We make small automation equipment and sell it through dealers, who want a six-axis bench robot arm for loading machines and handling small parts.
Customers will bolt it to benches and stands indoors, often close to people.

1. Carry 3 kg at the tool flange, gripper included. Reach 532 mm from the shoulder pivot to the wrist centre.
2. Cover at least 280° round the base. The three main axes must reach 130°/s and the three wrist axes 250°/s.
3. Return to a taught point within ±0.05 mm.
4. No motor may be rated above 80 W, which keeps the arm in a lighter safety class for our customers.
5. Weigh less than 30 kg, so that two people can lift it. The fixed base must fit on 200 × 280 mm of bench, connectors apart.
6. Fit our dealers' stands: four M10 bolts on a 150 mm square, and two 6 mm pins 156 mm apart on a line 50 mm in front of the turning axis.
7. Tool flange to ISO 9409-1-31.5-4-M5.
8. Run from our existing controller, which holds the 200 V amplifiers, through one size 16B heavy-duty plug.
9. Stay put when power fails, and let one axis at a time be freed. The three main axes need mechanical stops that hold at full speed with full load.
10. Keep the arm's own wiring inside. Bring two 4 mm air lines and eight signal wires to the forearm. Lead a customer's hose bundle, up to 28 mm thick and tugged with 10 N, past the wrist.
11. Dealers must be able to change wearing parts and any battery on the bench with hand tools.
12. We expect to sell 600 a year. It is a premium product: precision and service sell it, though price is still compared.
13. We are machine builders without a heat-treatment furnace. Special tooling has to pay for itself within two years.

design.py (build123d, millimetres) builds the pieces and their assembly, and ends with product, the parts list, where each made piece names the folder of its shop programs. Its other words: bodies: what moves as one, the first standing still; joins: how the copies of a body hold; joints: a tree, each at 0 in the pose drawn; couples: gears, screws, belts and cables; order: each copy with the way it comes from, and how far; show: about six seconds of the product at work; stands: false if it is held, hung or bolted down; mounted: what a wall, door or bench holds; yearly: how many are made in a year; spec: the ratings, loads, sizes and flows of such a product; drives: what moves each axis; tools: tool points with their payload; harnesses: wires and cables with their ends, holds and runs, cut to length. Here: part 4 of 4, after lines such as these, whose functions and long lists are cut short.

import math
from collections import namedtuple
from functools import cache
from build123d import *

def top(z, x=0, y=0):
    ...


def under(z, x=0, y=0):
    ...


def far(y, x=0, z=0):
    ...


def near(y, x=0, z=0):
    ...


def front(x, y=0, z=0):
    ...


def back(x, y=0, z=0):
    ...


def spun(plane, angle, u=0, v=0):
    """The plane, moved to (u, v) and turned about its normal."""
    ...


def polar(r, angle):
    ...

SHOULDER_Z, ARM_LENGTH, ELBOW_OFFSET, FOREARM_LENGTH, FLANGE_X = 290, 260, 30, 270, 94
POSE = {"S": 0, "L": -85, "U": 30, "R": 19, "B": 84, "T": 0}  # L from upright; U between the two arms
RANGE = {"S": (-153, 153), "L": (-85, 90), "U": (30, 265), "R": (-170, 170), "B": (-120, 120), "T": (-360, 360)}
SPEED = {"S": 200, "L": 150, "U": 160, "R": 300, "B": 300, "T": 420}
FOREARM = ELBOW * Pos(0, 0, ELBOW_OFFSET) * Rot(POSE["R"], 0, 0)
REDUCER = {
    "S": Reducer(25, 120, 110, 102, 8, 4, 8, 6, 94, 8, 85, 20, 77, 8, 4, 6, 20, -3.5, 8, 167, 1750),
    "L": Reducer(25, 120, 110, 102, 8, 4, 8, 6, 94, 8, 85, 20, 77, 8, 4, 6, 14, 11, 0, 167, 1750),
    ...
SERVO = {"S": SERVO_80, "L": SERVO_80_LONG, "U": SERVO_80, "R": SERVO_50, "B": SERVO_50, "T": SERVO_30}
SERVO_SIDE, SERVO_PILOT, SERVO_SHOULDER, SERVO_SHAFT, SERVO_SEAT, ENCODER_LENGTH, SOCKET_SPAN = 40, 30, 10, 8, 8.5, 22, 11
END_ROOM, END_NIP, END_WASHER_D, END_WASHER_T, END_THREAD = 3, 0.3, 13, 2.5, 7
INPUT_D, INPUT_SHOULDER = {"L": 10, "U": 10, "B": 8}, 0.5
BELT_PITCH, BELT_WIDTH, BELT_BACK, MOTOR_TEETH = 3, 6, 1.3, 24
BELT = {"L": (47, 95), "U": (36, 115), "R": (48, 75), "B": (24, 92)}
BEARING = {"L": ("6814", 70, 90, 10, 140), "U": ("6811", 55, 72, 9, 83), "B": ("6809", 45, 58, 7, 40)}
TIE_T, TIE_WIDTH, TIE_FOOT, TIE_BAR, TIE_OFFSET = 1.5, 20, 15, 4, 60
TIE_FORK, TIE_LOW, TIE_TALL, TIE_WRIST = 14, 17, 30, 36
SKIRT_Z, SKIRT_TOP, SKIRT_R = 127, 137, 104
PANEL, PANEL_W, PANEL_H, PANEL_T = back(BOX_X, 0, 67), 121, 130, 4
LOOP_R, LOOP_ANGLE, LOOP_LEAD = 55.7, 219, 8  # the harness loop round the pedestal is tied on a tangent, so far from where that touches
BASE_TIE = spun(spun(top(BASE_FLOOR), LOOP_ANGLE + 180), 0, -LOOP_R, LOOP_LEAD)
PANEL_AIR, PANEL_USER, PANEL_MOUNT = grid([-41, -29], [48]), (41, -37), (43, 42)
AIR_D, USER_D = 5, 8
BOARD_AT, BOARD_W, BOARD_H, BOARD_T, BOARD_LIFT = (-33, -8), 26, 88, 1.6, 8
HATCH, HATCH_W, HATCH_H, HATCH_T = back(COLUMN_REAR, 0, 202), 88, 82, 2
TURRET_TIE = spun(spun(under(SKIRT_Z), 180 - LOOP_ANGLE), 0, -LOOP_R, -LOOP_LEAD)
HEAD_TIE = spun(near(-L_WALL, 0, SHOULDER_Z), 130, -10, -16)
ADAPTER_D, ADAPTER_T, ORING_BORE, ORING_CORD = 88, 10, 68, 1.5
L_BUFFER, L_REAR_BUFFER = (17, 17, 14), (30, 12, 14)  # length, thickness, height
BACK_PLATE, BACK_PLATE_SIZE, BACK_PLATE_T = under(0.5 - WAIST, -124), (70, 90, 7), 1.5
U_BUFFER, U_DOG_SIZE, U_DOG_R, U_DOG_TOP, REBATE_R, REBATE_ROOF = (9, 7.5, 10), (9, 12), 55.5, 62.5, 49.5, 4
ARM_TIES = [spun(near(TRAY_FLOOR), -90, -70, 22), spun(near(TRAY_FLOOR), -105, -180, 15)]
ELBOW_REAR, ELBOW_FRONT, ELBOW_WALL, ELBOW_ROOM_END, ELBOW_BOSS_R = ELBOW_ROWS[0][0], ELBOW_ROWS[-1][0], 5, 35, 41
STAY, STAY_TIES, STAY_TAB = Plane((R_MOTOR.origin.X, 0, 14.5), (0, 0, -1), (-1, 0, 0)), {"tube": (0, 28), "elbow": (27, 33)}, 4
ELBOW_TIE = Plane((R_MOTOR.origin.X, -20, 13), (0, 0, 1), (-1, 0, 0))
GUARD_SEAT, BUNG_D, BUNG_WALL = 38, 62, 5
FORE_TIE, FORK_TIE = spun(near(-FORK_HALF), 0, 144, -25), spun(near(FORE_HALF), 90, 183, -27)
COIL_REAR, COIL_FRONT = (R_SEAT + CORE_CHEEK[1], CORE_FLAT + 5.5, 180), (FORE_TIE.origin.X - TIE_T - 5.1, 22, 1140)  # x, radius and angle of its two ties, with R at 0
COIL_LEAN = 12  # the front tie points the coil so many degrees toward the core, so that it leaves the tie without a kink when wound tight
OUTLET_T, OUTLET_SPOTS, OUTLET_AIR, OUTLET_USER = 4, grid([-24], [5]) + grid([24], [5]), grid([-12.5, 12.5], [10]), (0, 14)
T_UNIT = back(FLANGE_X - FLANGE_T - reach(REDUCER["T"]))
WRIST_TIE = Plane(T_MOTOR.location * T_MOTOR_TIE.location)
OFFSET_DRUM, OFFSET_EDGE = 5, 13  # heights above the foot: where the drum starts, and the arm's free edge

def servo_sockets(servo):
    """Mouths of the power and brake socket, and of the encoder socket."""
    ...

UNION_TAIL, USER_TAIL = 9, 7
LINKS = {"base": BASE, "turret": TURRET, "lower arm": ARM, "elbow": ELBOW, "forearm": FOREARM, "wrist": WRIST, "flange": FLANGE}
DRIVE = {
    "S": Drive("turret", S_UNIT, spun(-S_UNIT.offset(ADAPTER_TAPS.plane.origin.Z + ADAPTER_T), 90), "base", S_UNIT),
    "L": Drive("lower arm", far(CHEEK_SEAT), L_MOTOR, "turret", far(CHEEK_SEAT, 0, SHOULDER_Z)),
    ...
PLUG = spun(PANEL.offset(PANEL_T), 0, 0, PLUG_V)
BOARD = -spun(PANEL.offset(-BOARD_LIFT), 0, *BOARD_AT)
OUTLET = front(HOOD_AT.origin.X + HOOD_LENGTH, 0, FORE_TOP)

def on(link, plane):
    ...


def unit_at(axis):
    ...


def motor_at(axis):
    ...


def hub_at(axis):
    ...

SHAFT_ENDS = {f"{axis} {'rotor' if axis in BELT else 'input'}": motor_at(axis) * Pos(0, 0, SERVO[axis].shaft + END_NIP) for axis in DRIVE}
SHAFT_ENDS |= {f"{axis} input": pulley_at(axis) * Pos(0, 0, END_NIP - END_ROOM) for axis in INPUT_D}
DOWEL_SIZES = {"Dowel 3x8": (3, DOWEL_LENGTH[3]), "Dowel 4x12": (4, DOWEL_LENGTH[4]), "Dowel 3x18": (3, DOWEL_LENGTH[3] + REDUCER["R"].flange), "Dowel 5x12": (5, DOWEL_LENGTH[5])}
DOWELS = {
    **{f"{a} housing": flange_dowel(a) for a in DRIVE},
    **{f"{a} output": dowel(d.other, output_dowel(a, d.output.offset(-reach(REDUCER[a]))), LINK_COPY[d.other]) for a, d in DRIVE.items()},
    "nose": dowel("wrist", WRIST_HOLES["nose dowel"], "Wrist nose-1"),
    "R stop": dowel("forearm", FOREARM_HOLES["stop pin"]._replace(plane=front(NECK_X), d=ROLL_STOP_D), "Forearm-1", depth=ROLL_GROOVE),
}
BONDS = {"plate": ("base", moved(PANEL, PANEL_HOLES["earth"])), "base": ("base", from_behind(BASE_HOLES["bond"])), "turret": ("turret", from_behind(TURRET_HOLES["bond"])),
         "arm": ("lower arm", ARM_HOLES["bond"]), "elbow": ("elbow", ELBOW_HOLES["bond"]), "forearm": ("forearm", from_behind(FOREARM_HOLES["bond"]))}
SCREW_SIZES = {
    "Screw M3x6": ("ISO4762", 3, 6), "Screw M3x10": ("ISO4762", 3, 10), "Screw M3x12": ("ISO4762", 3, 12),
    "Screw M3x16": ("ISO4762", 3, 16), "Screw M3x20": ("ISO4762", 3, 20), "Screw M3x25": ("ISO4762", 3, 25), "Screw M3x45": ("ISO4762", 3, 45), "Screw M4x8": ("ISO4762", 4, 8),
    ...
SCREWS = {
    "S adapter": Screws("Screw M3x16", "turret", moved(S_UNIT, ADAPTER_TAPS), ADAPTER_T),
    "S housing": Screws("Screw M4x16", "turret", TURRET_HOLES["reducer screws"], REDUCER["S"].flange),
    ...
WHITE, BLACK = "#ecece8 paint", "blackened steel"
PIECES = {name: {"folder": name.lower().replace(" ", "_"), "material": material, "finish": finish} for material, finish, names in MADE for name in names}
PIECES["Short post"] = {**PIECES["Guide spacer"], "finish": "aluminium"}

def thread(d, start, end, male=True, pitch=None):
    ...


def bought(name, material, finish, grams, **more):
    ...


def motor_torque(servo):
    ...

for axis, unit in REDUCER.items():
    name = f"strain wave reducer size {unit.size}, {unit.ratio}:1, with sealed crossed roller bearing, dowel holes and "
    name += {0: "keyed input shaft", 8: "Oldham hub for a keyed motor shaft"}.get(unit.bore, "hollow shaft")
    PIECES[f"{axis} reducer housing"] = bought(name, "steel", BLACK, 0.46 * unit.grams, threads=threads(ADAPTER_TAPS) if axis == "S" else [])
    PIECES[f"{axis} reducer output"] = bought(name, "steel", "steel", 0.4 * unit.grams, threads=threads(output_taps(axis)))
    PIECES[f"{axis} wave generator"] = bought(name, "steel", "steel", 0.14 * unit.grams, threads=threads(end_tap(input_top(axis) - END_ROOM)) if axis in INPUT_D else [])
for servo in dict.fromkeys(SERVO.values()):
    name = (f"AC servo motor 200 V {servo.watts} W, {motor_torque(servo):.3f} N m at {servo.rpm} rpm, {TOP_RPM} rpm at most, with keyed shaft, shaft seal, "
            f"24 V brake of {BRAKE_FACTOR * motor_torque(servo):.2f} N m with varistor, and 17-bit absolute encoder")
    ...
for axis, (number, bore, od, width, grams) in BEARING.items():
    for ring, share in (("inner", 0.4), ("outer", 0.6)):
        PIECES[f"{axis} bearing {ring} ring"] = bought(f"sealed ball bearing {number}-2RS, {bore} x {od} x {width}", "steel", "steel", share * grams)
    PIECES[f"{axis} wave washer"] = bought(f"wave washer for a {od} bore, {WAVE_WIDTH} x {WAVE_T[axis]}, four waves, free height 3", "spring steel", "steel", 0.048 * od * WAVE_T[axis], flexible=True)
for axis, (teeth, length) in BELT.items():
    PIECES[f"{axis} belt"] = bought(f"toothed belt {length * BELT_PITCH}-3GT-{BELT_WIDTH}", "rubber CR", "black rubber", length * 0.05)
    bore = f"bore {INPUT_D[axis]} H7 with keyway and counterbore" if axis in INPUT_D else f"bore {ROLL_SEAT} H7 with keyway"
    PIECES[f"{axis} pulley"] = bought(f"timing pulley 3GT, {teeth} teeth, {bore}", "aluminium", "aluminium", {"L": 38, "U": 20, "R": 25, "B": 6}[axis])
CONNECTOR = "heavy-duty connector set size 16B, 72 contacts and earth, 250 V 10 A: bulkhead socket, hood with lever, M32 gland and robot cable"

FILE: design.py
PIECES |= {
    "O-ring": {"bought": f"ORING {ORING_BORE}x{ORING_CORD}"},
    "Motor pulley": bought(f"timing pulley 3GT, {MOTOR_TEETH} teeth, two flanges, bore {SERVO_SHAFT} H7 with keyway and counterbore", "aluminium", "aluminium", 8),
    "End washer": bought(f"shaft end washer {END_WASHER_D} x {END_WASHER_T}, countersunk for M3", "steel", BLACK, 2.2),
    "S buffer": bought("urethane buffer block, 95 Shore A", "rubber", "white rubber", 7.8),
    "L buffer": bought("urethane buffer block {} x {} x {}, 95 Shore A".format(*L_BUFFER), "rubber", "white rubber", 4.5),
    "L rear buffer": bought("urethane buffer block {} x {} x {}, 95 Shore A".format(*L_REAR_BUFFER), "rubber", "white rubber", 5.7),
    "U buffer": bought("urethane buffer block {} x {} x {}, 95 Shore A".format(*U_BUFFER), "rubber", "white rubber", 0.8),
    **{name: {"bought": f"ISO2338 {d}x{length}"} for name, (d, length) in DOWEL_SIZES.items()},
    "Roll seal": bought("rotary lip seal 60 x 66 x 4", "rubber NBR", "black rubber", 5),
    "Flange seal": bought("rotary lip seal 40 x 47 x 4", "rubber NBR", "black rubber", 3),
    "Blanking plug": bought(f"blanking grommet for a {BUNG_D} hole", "rubber EPDM", "white rubber", 12),
    "Tie mount": bought("self-adhesive cable tie mount", "PA6", "#e4dfcc plastic", 0.5),
    "Socket housing": bought(CONNECTOR, "aluminium", "#6a6a68 paint", 70),
    "Socket insert": bought(CONNECTOR, "PC", "grey plastic", 110),
    "Plug gasket": bought(CONNECTOR, "rubber NBR", "black rubber", 4),
    "Plug hood": bought(CONNECTOR, "aluminium", "#6a6a68 paint", 260),
    "Plug lever": bought(CONNECTOR, "steel", "#a3b3bf paint", 60),
    "Lever pin": bought(CONNECTOR, "steel", "nickel", 2.4),
    "Lever clip": bought(CONNECTOR, "steel", "steel", 0.7),
    "Lever catch": bought(CONNECTOR, "PA6", "black plastic", 0.8),
    "Gland": bought(CONNECTOR, "brass", "nickel", 110),
    "Cable end": bought(CONNECTOR, "PVC", "black plastic", 25),
    "Air union": bought("bulkhead air union M5 for 4 mm tube", "brass", "brass", 6, threads=[thread(AIR_D, (0, 0, 0), (0, 0, -4))]),
    "User socket": bought("panel socket M8, 8 poles, front-fastened M8 x 0.5, with cap and eight loose leads", "brass", "nickel", 9, threads=[thread(USER_D, (0, 0, 0), (0, 0, -USER_TAIL))]),
    "Board spacer": bought("hexagon spacer M3 x 8, male and female", "brass", "brass", 1.5,
                           threads=[thread(3, (0, 0, 0), (0, 0, -PANEL_T)), thread(3, (0, 0, BOARD_LIFT), (0, 0, 2), False)]),
    "Washer": {"bought": "ISO7089 M6"},
    "Spring washer": bought("split lock washer DIN 127 B6", "steel", "zinc steel", 0.8),
    "Lock washer": bought("serrated lock washer DIN 6798 A4.3", "steel", "zinc steel", 0.1),
    **{name: {"bought": f"{standard} M{d}x{length}", "finish": BLACK if standard in ("ISO4762", "ISO4026") else "stainless steel"}
       for name, (standard, d, length) in SCREW_SIZES.items()},
}
PIECES["Cover screw"]["finish"] = WHITE
PIECES["Blanking screw"]["finish"] = "zinc steel"

# ---------------------------------------------------------------- bodies and joints

SCREW_COPIES, counted = {}, {}
for group, s in SCREWS.items():
    first = counted.get(s.piece, 0)
    counted[s.piece] = first + len(s.holes.spots)
    SCREW_COPIES[group] = [f"{s.piece}-{k + 1}" for k in range(first, counted[s.piece])]

DOWEL_COPY = {}
for group, d in DOWELS.items():
    counted[d.piece] = counted.get(d.piece, 0) + 1
    DOWEL_COPY[group] = f"{d.piece}-{counted[d.piece]}"

SERVO_NUMBER = {"S": 1, "L": 1, "U": 2, "R": 1, "B": 2, "T": 1}
MOTOR_PULLEY = {axis: f"Motor pulley-{k}" for k, axis in enumerate(BELT, 1)}
END_FIXING = {body: [f"End washer-{k}", f"End screw-{k}"] for k, body in enumerate(SHAFT_ENDS, 1)}
LOCK_WASHER = {name: f"Lock washer-{k}" for k, name in enumerate(BONDS, 1)}
MOTOR_PLATE = {"L": "Motor plate-1", "U": "Motor plate-2", "R": "Roll motor bracket-1", "B": "Motor plate-3"}
U_BUFFERS = [f"U buffer-{k}" for k in range(1, 5)]


def servo_part(axis, part):
    return f"{part} {SERVO[axis].name}-{SERVO_NUMBER[axis]}"


def servo_parts(axis):
    return [servo_part(axis, part) for part in ("Stator", "Brake", "Encoder", "Rotor")]


def reducer_parts(axis):
    return [f"{axis} reducer housing-1", f"{axis} reducer output-1", f"{axis} wave generator-1"]


def bearing_parts(axis):
    return [f"{axis} bearing inner ring-1", f"{axis} bearing outer ring-1"]


BODIES = {
    "base": ["Base-1"],
    "turret": ["Turret-1", "Turret plate-1", "Motor adapter-1", "O-ring-1", "Low bracket-2", "Tall bracket-1", "Tie mount-1", "L buffer-1", "Loop liner-2"],
    "lower arm": ["Lower arm-1", "Arm cover-1", "Arm cover-2", "Low bracket-3", "Low bracket-4", "Tie mount-2", "Number plate-1", "Arm plate-1", "Glide ring-1", "L rear buffer-1"],
    "elbow": ["Elbow housing-1", "Elbow cap-1", "Roll ring-1", "Roll seal-1", "Offset bracket-1", "Tube stay-1", "Guard tube-1", *U_BUFFERS],
    "forearm": ["Forearm-1", "Forearm cover-1", "Forearm cover-2", "Outlet hood-1", "Outlet plate-1", "Blanking plug-1", "Coil bracket-1", "Fork bracket-1",
                "Air union-3", "Air union-4", "User socket-2", "Guide rail-1", "Guide ring-1", "Guide brace-1", "Guide saddle-1", "Cross plate-1", "Guide spacer-1",
                "Guide spacer-2", "Guide spacer-3", "Short post-1", "Tall post-1", "Saddle foot-1", "Rail clamp-1"],
    "wrist": ["Wrist body-1", "Wrist nose-1", "Nose cap-1", "Flange seal-1", "Wrist bracket-1"],
    "flange": ["Tool flange-1"],
}
for group, s in SCREWS.items():
    BODIES[s.link] += SCREW_COPIES[group]
for group, d in DOWELS.items():
    BODIES[d.link].append(DOWEL_COPY[group])
for name, (link, _) in BONDS.items():
    BODIES[link].append(LOCK_WASHER[name])
for axis, drive in DRIVE.items():
    housing, output, generator = reducer_parts(axis)
    *case, rotor = servo_parts(axis)
    BODIES[drive.link] += [housing, *case]
    BODIES[drive.other].append(output)
    if axis in BELT:
        BODIES[drive.link] += [MOTOR_PLATE[axis], f"{axis} belt-1"]
        BODIES[f"{axis} input"], BODIES[f"{axis} rotor"] = [generator, f"{axis} pulley-1"], [rotor, MOTOR_PULLEY[axis]]
    else:
        BODIES[f"{axis} input"] = [generator, rotor]
    if axis in BEARING:
        BODIES[drive.link] += [f"{axis} hub-1", bearing_parts(axis)[0]]
        BODIES[drive.other] += [bearing_parts(axis)[1], f"{axis} wave washer-1"]
for body, copies in END_FIXING.items():
    BODIES[body] += copies


def normal(place):
    return Plane(place).z_dir


def way_on(link, way):
    return point_on(link, way) - LINKS[link].position


def point_on(link, point):
    return (LINKS[link] * Pos(point)).position


def hinge(name, parent, child, place, **more):
    return {"name": name, "type": "hinge", "on": parent, "moves": child, "at": list(place.position), "axis": list(normal(place)), **more}


AXES = {"S": on("turret", top(SKIRT_Z)), "L": on("lower arm", far(0)), "U": on("elbow", near(0)), "R": on("forearm", front(ELBOW_FRONT)), "B": on("wrist", far(0)),
        "T": on("flange", -T_UNIT)}
JOINTS = [hinge(axis, parent, child, AXES[axis], range=[end - POSE[axis] for end in RANGE[axis]]) for axis, parent, child in zip(AXES, LINKS, list(LINKS)[1:])]
JOINTS[list(AXES).index("R")]["after"] = {"U": 60}  # folded, the forearm lies between the cheeks and can't roll
COUPLES, DRIVES = [], []
# At full stretch with 3 kg, L holds 55 N m. It gives 0.318 x 121 x 47/24 x 0.75 = 56.6 N m without end, and its brake holds 94.
# The axes' top speeds take 3570 (T) to 5920 rpm (L): above the motors' rated speed and under their limit, so for the length of a move, not without end.
EFFICIENCY, OVERLOAD = 0.75, 3
REDUCER_RATED = {"S": 67, "L": 67, "U": 40, "R": 16, "B": 5.4, "T": 3.5}
for axis, drive in DRIVE.items():
    housing, output, generator = reducer_parts(axis)
    shaft = Plane(unit_at(axis).position, z_dir=normal(AXES[axis])).location
    JOINTS.append(hinge(f"{axis} input", drive.link, f"{axis} input", shaft))
    # With the flexspline held, the circular spline turns with the wave generator, at the nominal ratio plus one. S and L carry their housings on the moving link.
    ratio = REDUCER[axis].ratio + 1
    COUPLES.append({"follows": f"{axis} input", "drive": axis, "ratio": ratio * (-1 if axis in "SLU" else 1), "between": [generator, output], "unit": True})
    if axis in BELT:
        ratio *= BELT[axis][0] / MOTOR_TEETH
        JOINTS.append(hinge(f"{axis} rotor", drive.link, f"{axis} rotor", Plane(motor_at(axis).position, z_dir=normal(AXES[axis])).location))
        COUPLES.append({"follows": f"{axis} rotor", "drive": f"{axis} input", "between": [MOTOR_PULLEY[axis], f"{axis} pulley-1"], "belt": f"{axis} belt-1"})
    torque = motor_torque(SERVO[axis]) * ratio * EFFICIENCY
    DRIVES.append({"joint": axis, "by": [servo_part(axis, "Stator"), servo_part(axis, "Rotor")], "rated": round(min(torque, REDUCER_RATED[axis]), 1),
                   "peak": round(min(OVERLOAD * torque, REDUCER[axis].peak), 1), "speed": SPEED[axis], "brake": True})

JOINS = [
    *[[bearing_parts(axis)[0], f"{axis} hub-1", "press"] for axis in BEARING],
    ["Glide ring-1", "U hub-1", "press"], ["Blanking plug-1", "Forearm-1", "press"], ["Roll seal-1", "Roll ring-1", "press"], ["Flange seal-1", "Nose cap-1", "press"],
    *[[DOWEL_COPY[group], d.host, "press"] for group, d in DOWELS.items()],
    *[[copy, "Base-1", "glue"] for copy in ("S buffer-1", "S buffer-2", "Drum liner-1", "Loop liner-1", "Pedestal sleeve-1")], ["Loop liner-2", "Turret-1", "glue"],
    ["L buffer-1", "Turret-1", "glue"], ["L rear buffer-1", "Lower arm-1", "glue"], *[[copy, "Elbow housing-1", "glue"] for copy in U_BUFFERS],
    *[[copy, "Lower arm-1", "glue"] for copy in SCREW_COPIES["U blank"]],  # thread locker
    ["Tie mount-1", "Turret plate-1", "glue"], ["Tie mount-2", "Lower arm-1", "glue"], ["Tie mount-3", "Connector plate-1", "glue"],
    ["R pulley-1", "R wave generator-1", "glue"], ["Rating plate-1", "Base-1", "glue"], ["Number plate-1", "Arm cover-1", "glue"],
]

# ---------------------------------------------------------------- order of assembly


def put(copies, place=None, travel=40):
    """The copies come in against the normal of place; with a negative travel, from behind it."""
    step = {"put": [copies] if isinstance(copies, str) else list(copies)}
    return step if place is None else {**step, "from": list(normal(place) * math.copysign(1, travel)), "travel": abs(travel)}


def screwed(*groups):
    return [put(SCREW_COPIES[g], on(SCREWS[g].link, SCREWS[g].holes.plane), SCREW_SIZES[SCREWS[g].piece][2] + 6) for g in groups]


def built(name, *steps):
    return {"group": name, "steps": list(steps)}


def pinned(link):
    """A bare link takes its dowels, with an anvil behind each seat."""
    from_below = ("S housing", "R housing", "T housing", "nose", "R stop")
    return [put(link), *[put(DOWEL_COPY[g], d.place, -30 if g in from_below else 30) for g, d in DOWELS.items() if d.host == link]]


def bonded(name, travel=15):
    link, holes = BONDS[name]
    return [put(LOCK_WASHER[name], on(link, holes.plane), travel), *screwed(f"{name} bond")]


def keyed_on(hub, body):
    return [put(copy, SHAFT_ENDS[body], 30) for copy in (hub, *END_FIXING[body])]


def motor_group(axis):
    return built(f"{axis} motor", put(servo_parts(axis)), put(MOTOR_PLATE[axis], motor_at(axis), 60), *screwed(f"{axis} motor"),
                 *keyed_on(MOTOR_PULLEY[axis], f"{axis} rotor"))


def reducer_group(axis):
    """The wave generators of S and T come later, on their motors."""
    steps = [put(reducer_parts(axis)[:3 if axis in BELT else 2])]
    if axis in INPUT_D:
        steps += keyed_on(f"{axis} pulley-1", f"{axis} input")
    if axis == "R":
        steps.append(put("R pulley-1", unit_at("R"), 25))
    return built(f"{axis} reducer", *steps)


def belt_step(axis):
    return {"put": [f"{axis} belt-1"], "in_place": "wound"}  # endless: laid slack over the pulleys, then tensioned by the motor plate


def fork_joint(axis):
    """The reducer goes in through the far cheek; its output is screwed through the near one, which the hub then closes."""
    return [reducer_group(axis), put(f"@{axis} reducer", unit_at(axis), 60), *screwed(f"{axis} housing", f"{axis} output"), put(f"{axis} wave washer-1", hub_at(axis), 50),
            built(f"{axis} hub", put(f"{axis} hub-1"), put(bearing_parts(axis), hub_at(axis), -20)), put(f"@{axis} hub", hub_at(axis), 50), *screwed(f"{axis} hub")]


def arm_motor(axis):
    return [motor_group(axis), put(f"@{axis} motor", motor_at(axis), 140), *screwed(f"{axis} plate"), belt_step(axis)]


def guided(copies, link, *moves):
    """The copies leave their place by several straight moves, given in a link's frame."""
    return {"put": [copies], "path": [list(way_on(link, m)) for m in moves]}


CONNECTOR_PARTS = [f"{name}-{k + 1}" for name, piece in PIECES.items() if piece.get("bought") == CONNECTOR for k in range({"Lever pin": 4, "Lever clip": 2}.get(name, 1))]
INNER_SCREW = SCREW_COPIES["near forearm cover"][3]  # between the cheeks while the arm is folded
UP, FORE_UP, NOSE_OUT, ROLL_OUT = Location(), on("forearm", top(0)), on("wrist", front(0)), on("elbow", front(0))
ORDER = [
    *pinned("Base-1"), put("Loop liner-1", UP, 130), put("Drum liner-1", UP, 130), put("Pedestal sleeve-1", UP, 130),
    put("Low bracket-1", UP, 130), *screwed("base bracket"), *bonded("base", 130), put(["S buffer-1", "S buffer-2"], UP, 25),
    # The S and T motors go on with liquid gasket on their faces
    built("S motor", put(servo_parts("S")), put("Motor adapter-1", UP, -40), *screwed("S motor"), *keyed_on("S wave generator-1", "S input")),
    reducer_group("S"), built("S drive", put("@S reducer"), put("O-ring-1", UP, 10), put("@S motor", UP, 50), *screwed("S adapter")),
    built("turret", *pinned("Turret-1"), put("Tall bracket-1", on("turret", HEAD_TIE), 90), *screwed("head bracket"), *bonded("turret", 90), put("@S drive", UP, -140),
          *screwed("S housing"), put("Low bracket-2", UP, -50), *screwed("loop bracket"), put("Loop liner-2", UP, -50), put("L buffer-1", unit_at("L"), 20)),
    put("@turret", UP, 60), *screwed("S output"),
    built("lower arm", *pinned("Lower arm-1"), *screwed("U blank"), put("L rear buffer-1", on("lower arm", BACK_PLATE), 20)),
    put("@lower arm", on("lower arm", top(0)), 200), *fork_joint("L"), *arm_motor("L"),
    put(["Low bracket-3", "Low bracket-4"], hub_at("L")), *screwed("shoulder bracket", "cheek bracket"), *bonded("arm"),
    reducer_group("R"), reducer_group("T"),
    built("forearm", *pinned("Forearm-1")), built("wrist body", *pinned("Wrist body-1")), built("tool flange", *pinned("Tool flange-1")),
    built("nose cap", put("Nose cap-1"), put("Flange seal-1", NOSE_OUT, 10)),
    built("nose", *pinned("Wrist nose-1"), put(servo_parts("T"), NOSE_OUT, -40), *screwed("T motor"), *keyed_on("T wave generator-1", "T input"),
          put("@T reducer", NOSE_OUT), *screwed("T housing"), put("@tool flange", NOSE_OUT), *screwed("T output"), put("@nose cap", NOSE_OUT)),
    built("upper arm", *pinned("Elbow housing-1"), put("@R reducer", ROLL_OUT, 60), put("Roll ring-1", ROLL_OUT), put("Roll seal-1", ROLL_OUT), *screwed("R housing"),
          put(U_BUFFERS[:2], hub_at("U"), 15), put(U_BUFFERS[2:], unit_at("U"), 15), *bonded("elbow", 90), put("@forearm", ROLL_OUT, 90), *screwed("R output"),
          *bonded("forearm", 30), put("Guard tube-1", ROLL_OUT, 320),
          guided("Coil bracket-1", "forearm", (14, -3, 3), (0, -100, 0)), *screwed("forearm bracket"), put("Blanking plug-1", ROLL_OUT, 130),
          put("@wrist body", ROLL_OUT, 110), *fork_joint("B"), put("@nose", NOSE_OUT, 80), *screwed("nose"),
          put("Fork bracket-1", hub_at("B")), *screwed("fork bracket"),
          put(MOTOR_PLATE["B"], motor_at("B")), *screwed("B plate"), put(servo_parts("B"), motor_at("B"), -110), *screwed("B motor"),
          *keyed_on(MOTOR_PULLEY["B"], "B rotor"), belt_step("B")),
    put("@upper arm", on("lower arm", top(0)), 140), *fork_joint("U"), put("Glide ring-1", hub_at("U")), *arm_motor("U"),
    put("Arm plate-1", on("lower arm", BACK_PLATE), 15), *screwed("arm plate"),
    # The R belt goes in hung on the motor's pulley and slides onto the R pulley, which has no rims. Only then is the forearm's harness threaded.
    motor_group("R"), built("R drive", put("@R motor"), belt_step("R")), guided("@R drive", "elbow", (-20, 0, 0), (0, 2, 0), (-90, 0, 0)), *screwed("R plate"),
    put("Tube stay-1", ROLL_OUT, -90), *screwed("stay"), guided("Offset bracket-1", "elbow", (-1, 0, 0), (0, -90, 0)), *screwed("elbow bracket"),
    put("Wrist bracket-1", hub_at("B")), *screwed("wrist bracket"),  # over the plugs of the T motor
    # The connector set goes in mated; on site its hood is plugged on last, and the lever is swung shut
    built("connector plate", put("Connector plate-1"), put(CONNECTOR_PARTS, PANEL.location), *screwed("socket"), *bonded("plate"),
          put(["Air union-1", "Air union-2", "User socket-1", "Tie mount-3"], PANEL.location, 20),
          put(["Board spacer-1", "Board spacer-2"], BOARD.location, 15), put("Battery board-1", BOARD.location, 15), *screwed("board")),
    put("@connector plate", PANEL.location), *screwed("panel"),
    put("Turret plate-1", on("turret", HATCH), 15), *screwed("hatch"), put("Tie mount-1", on("turret", HATCH), 15), put("Tie mount-2", on("lower arm", under(0)), 15),
    put("Elbow cap-1", ROLL_OUT, -40), *screwed("cap"),
    put("Arm cover-1", hub_at("L")), put("Arm cover-2", unit_at("L")), *screwed("near arm cover", "far arm cover"),
    guided("Forearm cover-1", "forearm", (30, -2, 0), (10, -35, 30)), put("Forearm cover-2", unit_at("B")), *screwed("far forearm cover"),
    put([s for s in SCREW_COPIES["near forearm cover"] if s != INNER_SCREW], hub_at("B"), 25), guided(INNER_SCREW, "forearm", (0, -8.4, 0), (-37, 0, 0), (-40, -25, -75)),
    put("Rating plate-1", UP, 15), put("Number plate-1", hub_at("L"), 15), put("Earth tab-1", UP, 15), put("Washer-1", UP, 15), put("Spring washer-1", UP, 15), *screwed("earth"),
    built("cross plate", put("Cross plate-1"), put(["Short post-1", "Tall post-1"], FORE_UP), *screwed("posts")), put("@cross plate", FORE_UP), *screwed("cross plate"),
    built("hood", put("Outlet hood-1"), put("Outlet plate-1", ROLL_OUT, 15), *screwed("outlet"), put(["Air union-3", "Air union-4", "User socket-2"], ROLL_OUT, 20)),
    put("@hood", FORE_UP), *screwed("hood"),
    built("rail", put("Guide rail-1"), put(["Guide spacer-1", "Guide spacer-3"], FORE_UP), *screwed("rail end", "rail block"), put("Guide ring-1", hub_at("B"), 60),
          *screwed("ring leg"), put("Guide brace-1", hub_at("B")), *screwed("brace top", "brace foot")),
    put("@rail", hub_at("B"), 20), put(["Rail clamp-1", "Saddle foot-1"], FORE_UP), *screwed("rail clamp"),
    built("saddle", put("Guide saddle-1"), put("Guide spacer-2", FORE_UP, -30), *screwed("far saddle end")), put("@saddle", FORE_UP), *screwed("saddle", "near saddle end"),
]

# ---------------------------------------------------------------- wiring

# All rails come from the controller, which holds the amplifiers, brake outputs and stop circuit, through the socket on the base:
#   contacts 1 to 36, six for each motor: three phases of 200 V, 0.4 to 1 A and three times as much at peak; earth; and 24 V, 0.25 A for its brake.
#     Each brake has an output of its own, so that one axis can be freed alone. A varistor at the coil, and no diode, lets it close in 20 ms.
#   contacts 37 to 54, three for each encoder: a serial pair and its screen, which is earthed in the controller and on the motor's frame
#   contacts 55 and 56: 5 V, 0.6 A for the encoders, to J1 of the battery board, whose J2 shares it out with the 3.6 V of the backup cell
# The protective conductor goes from the socket to the connector plate, and on in 0.75 mm2 from link to link: 0.07 ohm to the wrist, which has it from the T motor's frame.
# Its ring lugs are for 1.5 mm2, and take both wires.
# Eight user lines and two air tubes run from the connector plate to the hood on the forearm.
# The harness parts under the elbow cap, at two plug pairs and two hose couplers: there the R belt is changed, and the forearm's harness stays threaded.


def wire_end(copy, by, place, **more):
    plane = Plane(place)
    return {"on": copy, "by": by, "at": list(plane.origin), "out": list(plane.z_dir), "row": list(plane.x_dir), **more}


def tie(copy, place):
    return {"tie": copy, "at": list(place.position), "along": list(Plane(place).y_dir)}


def tied(copy, link, plane, height, side):
    """The bundle lies along a bracket's bar, its middle so far to the side of it."""
    return tie(copy, on(link, plane) * Pos(side, 0, height - TIE_BAR / 2))


def coil_tie(place, x, r, angle):
    return place * Rot(angle, 0, 0) * Pos(x, r) * Rot(90, 0, 0)


def led(link, *points):
    return [list(point_on(link, p)) for p in points]


def braided(*via):
    return {"via": list(via), "cover": "braid"}


def bond_end(name, way):
    link, holes = BONDS[name]
    face = Plane(on(link, holes.plane) * Pos(*holes.spots[0]))
    return {"on": SCREW_COPIES[f"{name} bond"][0], "by": "ring M4", "at": list(face.origin), "out": list(way_on(link, way)), "row": list(face.z_dir)}


def tail(place, spot, depth):
    return place * under(depth, *spot).location


def pair(name, by, link, place, first, second):
    """An inline pair between two harnesses; the first leaves it along the normal of place."""
    for harness, other, plane in ((first, second, Plane(place)), (second, first, -Plane(place))):
        ENDS[harness][name] = {"by": by, "body": link, "mates": f"{other}.{name}", "at": list(plane.origin), "out": list(plane.z_dir), "row": list(plane.x_dir)}


def user_lines(start, end, skip=(0, 0)):
    return [[f"USER{k}", f"{start}.{skip[0] + k}", f"{end}.{skip[1] + k}", "AWG28 PTFE flex grey", 0.3] for k in range(1, 9)]


def earthed(*chain):
    return [["PE", start, end, "0.75 mm2 PTFE flex green-yellow"] for start, end in zip(chain, chain[1:])]


def hoses(start, end):
    return [{"kind": "PU hose 4x2.5", "d": 4, "from": f"{start} {k}", "to": f"{end} {k}"} for k in (1, 2)]


def power_wires(axis, start, end):
    """start and end are a plug, and the number of its contacts before those of this motor. The T motor's earth is the end of the protective conductor."""
    cores = [(phase, f"600 V {colour}", SERVO[axis].amps) for phase, colour in zip("UVW", ("red", "white", "black"))]
    cores += [("PE", "green-yellow"), ("BRAKE+", "yellow", 0.25), ("BRAKE-", "blue", 0.25)]
    return [[net if net == "PE" else f"{axis}_{net}", *[f"{plug}.{skip + pin}" for plug, skip in (start, end)], f"AWG26 PTFE flex {colour}", *amps]
            for pin, (net, colour, *amps) in enumerate(cores, 1) if (axis, net) != ("T", "PE")]

def encoder_cables(axis, supply, data, end):
    """supply and data are a plug and three of its contacts; end is as for the power wires."""
    kinds = [("3x0.08 twisted PTFE cores, torsion robot cable", 1.7, supply, 1, 0.1, {"+5V": "red", "GND": "black", "VBAT": "orange"}),
             ("2x0.14 screened twisted pair with drain wire, torsion robot cable", 2.2, data, 4, 0.02, {f"{axis}_DATA+": "blue", f"{axis}_DATA-": "white", f"{axis}_SCREEN": "grey"})]
    return [{"kind": kind, "d": d, "from": plug, "to": end[0], "cores": [[net, str(pin), str(end[1] + k), cores[net], amps] for k, (pin, net) in enumerate(zip(pins, cores), first)]}
            for kind, d, (plug, pins), first, amps, cores in kinds]


OUTLET_AT = on("forearm", OUTLET)
USER_TAILS = tail(PANEL.location, PANEL_USER, PANEL_T - USER_TAIL), tail(OUTLET_AT, OUTLET_USER, OUTLET_T - USER_TAIL)
ENDS = {
    "Arm": {
        "socket": wire_end("Socket housing-1", "heavy-duty 72", tail(PLUG.location, (0, 0), -PANEL_T - 4), drawn="Socket insert-1", amps=10),
        **{f"{name} bond": bond_end(name, way) for name, way in zip(BONDS, [(0, 0, -1), (0, -1, 0), (0, 0, -1), (1, 0, 0), (0, -0.6, 0.8)])},
        **{name: {"board": "Battery board-1", "ref": ref} for name, ref in (("feed", "J1"), ("backup", "J2"))},
        **{f"air in {k}": wire_end(f"Air union-{k}", "fitting", tail(PANEL.location, spot, PANEL_T - UNION_TAIL)) for k, spot in enumerate(PANEL_AIR, 1)},
    },
    "Forearm": {
        "forearm bond": bond_end("forearm", (1, 0, 0)),
        **{f"air out {k}": wire_end(f"Air union-{k + 2}", "fitting", tail(OUTLET_AT, spot, OUTLET_T - UNION_TAIL)) for k, spot in enumerate(OUTLET_AIR, 1)},
    },
    **{name: {"outlet": wire_end(f"User socket-{k}", "lead", USER_TAILS[k - 1], pitch=0.8)} for k, name in enumerate(("Base leads", "Hood leads"), 1)},
}
for name, by, y, z in (("power", "Micro-Fit 2x6", -4, 41), ("signals", "DF11 2x10", 8, 31), ("air 1", "fitting", 1, 21), ("air 2", "fitting", 8, 21)):
    pair(name, by, "elbow", on("elbow", back(-52, y, z)), "Arm", "Forearm")
# A user socket's leads go through its tapped hole with their bare contacts, 2.6 across in all; their housing goes on once the socket is screwed in.
pair("user", "PicoBlade 8", "base", USER_TAILS[0] * Pos(0, 0, 22), "Arm", "Base leads")
pair("user", "PicoBlade 8", "forearm", on("forearm", spun(under(44, 157), 90)), "Forearm", "Hood leads")
ENDS["Base leads"]["user"]["fitted_in_place"] = ENDS["Hood leads"]["user"]["fitted_in_place"] = True
WIRES = {
    "Arm": [["+5V", "socket.55", "feed.1", "AWG24 PTFE red", 0.6], ["GND", "socket.56", "feed.2", "AWG24 PTFE black", 0.6], *user_lines("user", "signals", (0, 12)),
            *earthed("socket.57", *[f"{name} bond.1" for name in list(BONDS)[:-1]], "power.10")],
    "Forearm": [*user_lines("signals", "user", (12, 0)), *earthed("power.10", "forearm bond.1", "T power.4")],
    "Base leads": user_lines("outlet", "user"),
    "Hood leads": user_lines("user", "outlet"),
}
CABLES = {"Arm": hoses("air in", "air"), "Forearm": hoses("air", "air out")}
for k, axis in enumerate(DRIVE):
    harness, power, encoder = "Arm", f"{axis} power", f"{axis} encoder"
    feed, supply, data = ("socket", 6 * k), ("backup", range(k + 1, 19, 6)), ("socket", range(3 * k + 37, 3 * k + 40))
    if axis in "BT":
        harness, skip = "Forearm", 6 * "BT".index(axis)
        WIRES["Arm"] += power_wires(axis, feed, ("power", skip))
        CABLES["Arm"] += encoder_cables(axis, supply, data, ("signals", skip))
        feed, supply, data = ("power", skip), ("signals", range(skip + 1, skip + 4)), ("signals", range(skip + 4, skip + 7))
    for name, plug, mouth in zip((power, encoder), ("Micro-Fit 2x3", "JST GH 6"), servo_sockets(SERVO[axis])):
        ENDS[harness][name] = wire_end(servo_part(axis, "Encoder"), plug, motor_at(axis) * mouth.location, keyed=f"marked {axis}, and cut to reach its own motor")
    WIRES[harness] += power_wires(axis, feed, (power, 0))
    CABLES[harness] += encoder_cables(axis, supply, data, (encoder, 0))

HOLDS = {
    "Arm": {
        "box": {"at": [-98, 4, 44], "along": [0.8, -0.55, -0.2]},
        "base": tied("Low bracket-1", "base", BASE_TIE, TIE_LOW, -8.6),
        "skirt": tied("Low bracket-2", "turret", TURRET_TIE, TIE_LOW, -8.6),
        "head": tied("Tall bracket-1", "turret", HEAD_TIE, TIE_TALL, 6.5),
        "shoulder": tied("Low bracket-3", "lower arm", ARM_TIES[0], TIE_LOW, 7.3),
        "cheek": tied("Low bracket-4", "lower arm", ARM_TIES[1], TIE_LOW, 5.5),
        "hub": tie("Offset bracket-1", on("elbow", ELBOW_TIE) * Pos(5.5, 3 - TIE_OFFSET, (OFFSET_DRUM + OFFSET_EDGE) / 2) * Rot(90, 0, 0)),
        "elbow": tie("Tube stay-1", on("elbow", STAY) * Pos(5.5, *STAY_TIES["elbow"]) * Rot(90, 0, 0)),
    },
    "Forearm": {
        "tube": tie("Tube stay-1", on("elbow", STAY) * Pos(-TIE_T - 5.1, *STAY_TIES["tube"]) * Rot(-90, 0, 0)),
        "neck": tie("Guard tube-1", coil_tie(on("elbow", top(ELBOW_OFFSET)), *COIL_REAR) * Rot(-12, 0, -32)),
        "forearm": tie("Coil bracket-1", coil_tie(FOREARM, *COIL_FRONT) * Rot(-COIL_LEAN, 0, 0)),
        "fork": tied("Fork bracket-1", "forearm", FORK_TIE, TIE_FORK, 3),
        "wrist": tied("Wrist bracket-1", "wrist", WRIST_TIE, TIE_WRIST, 3),
    },
}
LOOP = [(*polar(67, LOOP_ANGLE + a), z) for a, z in ((44, 22), (84, 21), (119, 36), (131, 68), (119, 100), (84, 116), (44, 114))]
SERVICE_LOOP = [(-84, -12, 44), (-76, -20, 62), (-72, 2, 78), (-70, 26, 62), (-70, 22, 34), (-68, -8, 24)]
ELBOW_SPIRAL = [(x - ARM_LENGTH, -76, z) for x, z in ((48, 21), (12, 33), (-17, 30), (-34, 6), (-28, -20), (-4, -34), (26, -30), (52, -19), (59, -4), (48, 10), (16, 21))]
NECK_BEND = [(20, 0, 0), (60, 2, -1), (76, 1, 1), (85, 2, 9), (91, -6, 17), (95, -18, 13)]
COIL_ENDS = list(zip((*COIL_REAR[:2], COIL_REAR[2] - POSE["R"]), COIL_FRONT))
ROLL_COIL = [(x, *polar(r, angle)) for x, r, angle in ([a + (b - a) * k / 18 for a, b in COIL_ENDS] for k in range(1, 18))]
BEND_COIL = [Pos(FOREARM_LENGTH, -54) * Rot(0, a, 0) * Pos(r, 0) for r, a in ((22, 130), (36, 170), (38, 215), (31, 270), (30, 315), (29, 360), (30, 405), (30, 450))]
RUNS = {
    "Arm": [
        braided("socket", 65, "box"),
        *[[end, length, "box"] for end, length in (("plate bond", 95), ("feed", 60), ("backup", 60), ("user", 65), ("air in 1", 110), ("air in 2", 105))],
        braided("box", 190, *led("base", *SERVICE_LOOP), "base"),  # the connector plate comes 150 off, for its plugs and for the cell
        ["base", 60, *led("base", (-65, -20, 27), (-66, -6, 20)), "base bond"],
        {"via": ["base", 420, *led("base", *LOOP), "skirt"], "cover": "spiral"},  # S rolls a U of radius 45 along the liners; a spiral wrap takes the wear
        {"via": ["skirt", 215, *led("turret", (-65, 0, 134), (-58, 8, 200), (-42, 6, 248)), "head"], "cover": "ties"},
        *[["head", length, *led("turret", (10, y, 288)), f"S {end}"] for end, length, y in (("power", 65, 10), ("encoder", 115, 14))],
        ["head", 45, "turret bond"],
        braided("head", 190, *led("lower arm", (8, -32, 5), (-12, -70, 8)), "shoulder"),
        *[["shoulder", length, end] for end, length in (("L power", 32), ("L encoder", 44), ("U power", 75), ("U encoder", 80), ("arm bond", 110))],
        braided("shoulder", 114, "cheek"),
        braided("cheek", 366, *led("lower arm", *ELBOW_SPIRAL), "hub"),  # U winds a flat spiral from 1.1 to 1.7 turns, so that it bends and doesn't twist
        braided("hub", 100, *led("elbow", (-14, -72, 7), (-10, -58, -6), (-2, -42, -4)), "elbow"),
        *[["elbow", length, end] for end, length in (("R power", 62), ("R encoder", 80), ("elbow bond", 92), ("power", 79), ("signals", 85), ("air 1", 88), ("air 2", 87))],
    ],
    "Forearm": [
        *[[end, length, "tube"] for end, length in (("power", 36), ("signals", 35), ("air 1", 34), ("air 2", 36))],
        braided("tube", 139, *led("elbow", *[(x, y, z + ELBOW_OFFSET) for x, y, z in NECK_BEND]), "neck"),
        braided("neck", 420, *led("forearm", *ROLL_COIL), "forearm"),
        *[["forearm", length, end] for end, length in (("B power", 58), ("B encoder", 75), ("forearm bond", 62))],
        *[["forearm", length, *led("forearm", (142, y, z)), end] for end, length, y, z in (("air out 1", 90, -8, 50), ("air out 2", 90, 0, 50), ("user", 70, -8, 30))],
        braided("forearm", 120, *led("forearm", (144, -10, 27), (147, -32, 20), (154, -50, 0)), "fork"),
        braided("fork", 295, *led("forearm", *[turn.position for turn in BEND_COIL[::-1]]), "wrist"),  # B winds and unwinds a flat spiral round the wrist bracket's drum
        braided("wrist", 52, *led("wrist", (9, -53, 11), (-3, -47, 10)), "T power"),
        ["wrist", 69, *led("wrist", (8, -52, 13), (-4, -47, 8), (-9, -39, -2)), "T encoder"],
    ],
    "Base leads": [["outlet", 21, "user"]],
    "Hood leads": [["outlet", 27, "user"]],
}
# The arm's harness is laid in the open drum and tied under the turret while that hangs above it. Its tail is threaded, tied and plugged once the R drive is in.
# The forearm's harness then goes through the guard tube from behind, its small plugs one by one, and is wound on its core through the side window.
R_DRIVE_IN = SCREW_COPIES["elbow bracket"][0]
for name in ("shoulder", "cheek", "hub", "elbow", "arm bond", "elbow bond", "power", "signals", "air 1", "air 2", *[f"{axis} {end}" for axis in "LUR" for end in ("power", "encoder")]):
    (HOLDS["Arm"] | ENDS["Arm"])[name]["after"] = R_DRIVE_IN
for name in ("skirt", "head", "turret bond", "S power", "S encoder"):
    (HOLDS["Arm"] | ENDS["Arm"])[name]["after"] = "@turret"
HOLDS["Forearm"]["wrist"]["after"] = SCREW_COPIES["wrist bracket"][0]
LAID_AFTER = {"Arm": "S buffer-1", "Forearm": R_DRIVE_IN, "Base leads": "User socket-1", "Hood leads": "User socket-2"}
HARNESSES = [{"name": name, "after": step, "ends": ENDS[name], "holds": HOLDS.get(name, {}), "runs": RUNS[name], "wires": WIRES[name], "cables": CABLES.get(name, [])}
             for name, step in LAID_AFTER.items()]

# ---------------------------------------------------------------- product


def move(seconds, **angles):
    return {"move": {axis: angle - POSE[axis] for axis, angle in angles.items()}, "seconds": seconds}


product = {
    "name": "Six-axis industrial robot arm, 3 kg",
    "yearly": 600,
    "pieces": PIECES,
    "bodies": BODIES,
    "joins": JOINS,
    "joints": JOINTS,
    "couples": COUPLES,
    "drives": DRIVES,
    "tools": [{"on": "Tool flange-1", "at": list(on("flange", front(FLANGE_X)).position), "payload_kg": 3}],
    "order": ORDER,
    "harnesses": HARNESSES,
    "show": [
        move(1.3, L=-10, U=100, R=0, B=60),
        move(1.0, S=-55, L=45, U=105, B=60, T=90),
        move(0.8, L=10, U=110, R=-90, B=-40),
        move(1.2, S=110, R=0, B=80, T=-270),
        move(0.7, L=45, U=105, B=60),
        move(1.0, S=0, L=-30, U=90, R=19, B=84, T=0),
        move(0.9, L=-85, U=30),
    ],
    "stands": False,
    "mounted": ["Base-1"],
    "spec": {"grams": 27000, "mates": [["Tool flange-1", "PCD 31.5"], ["Base-1", "holes 150"]], "loads": [{"on": "Tool flange-1", "newtons": 30, "way": [0, 0, -1]}]},
}
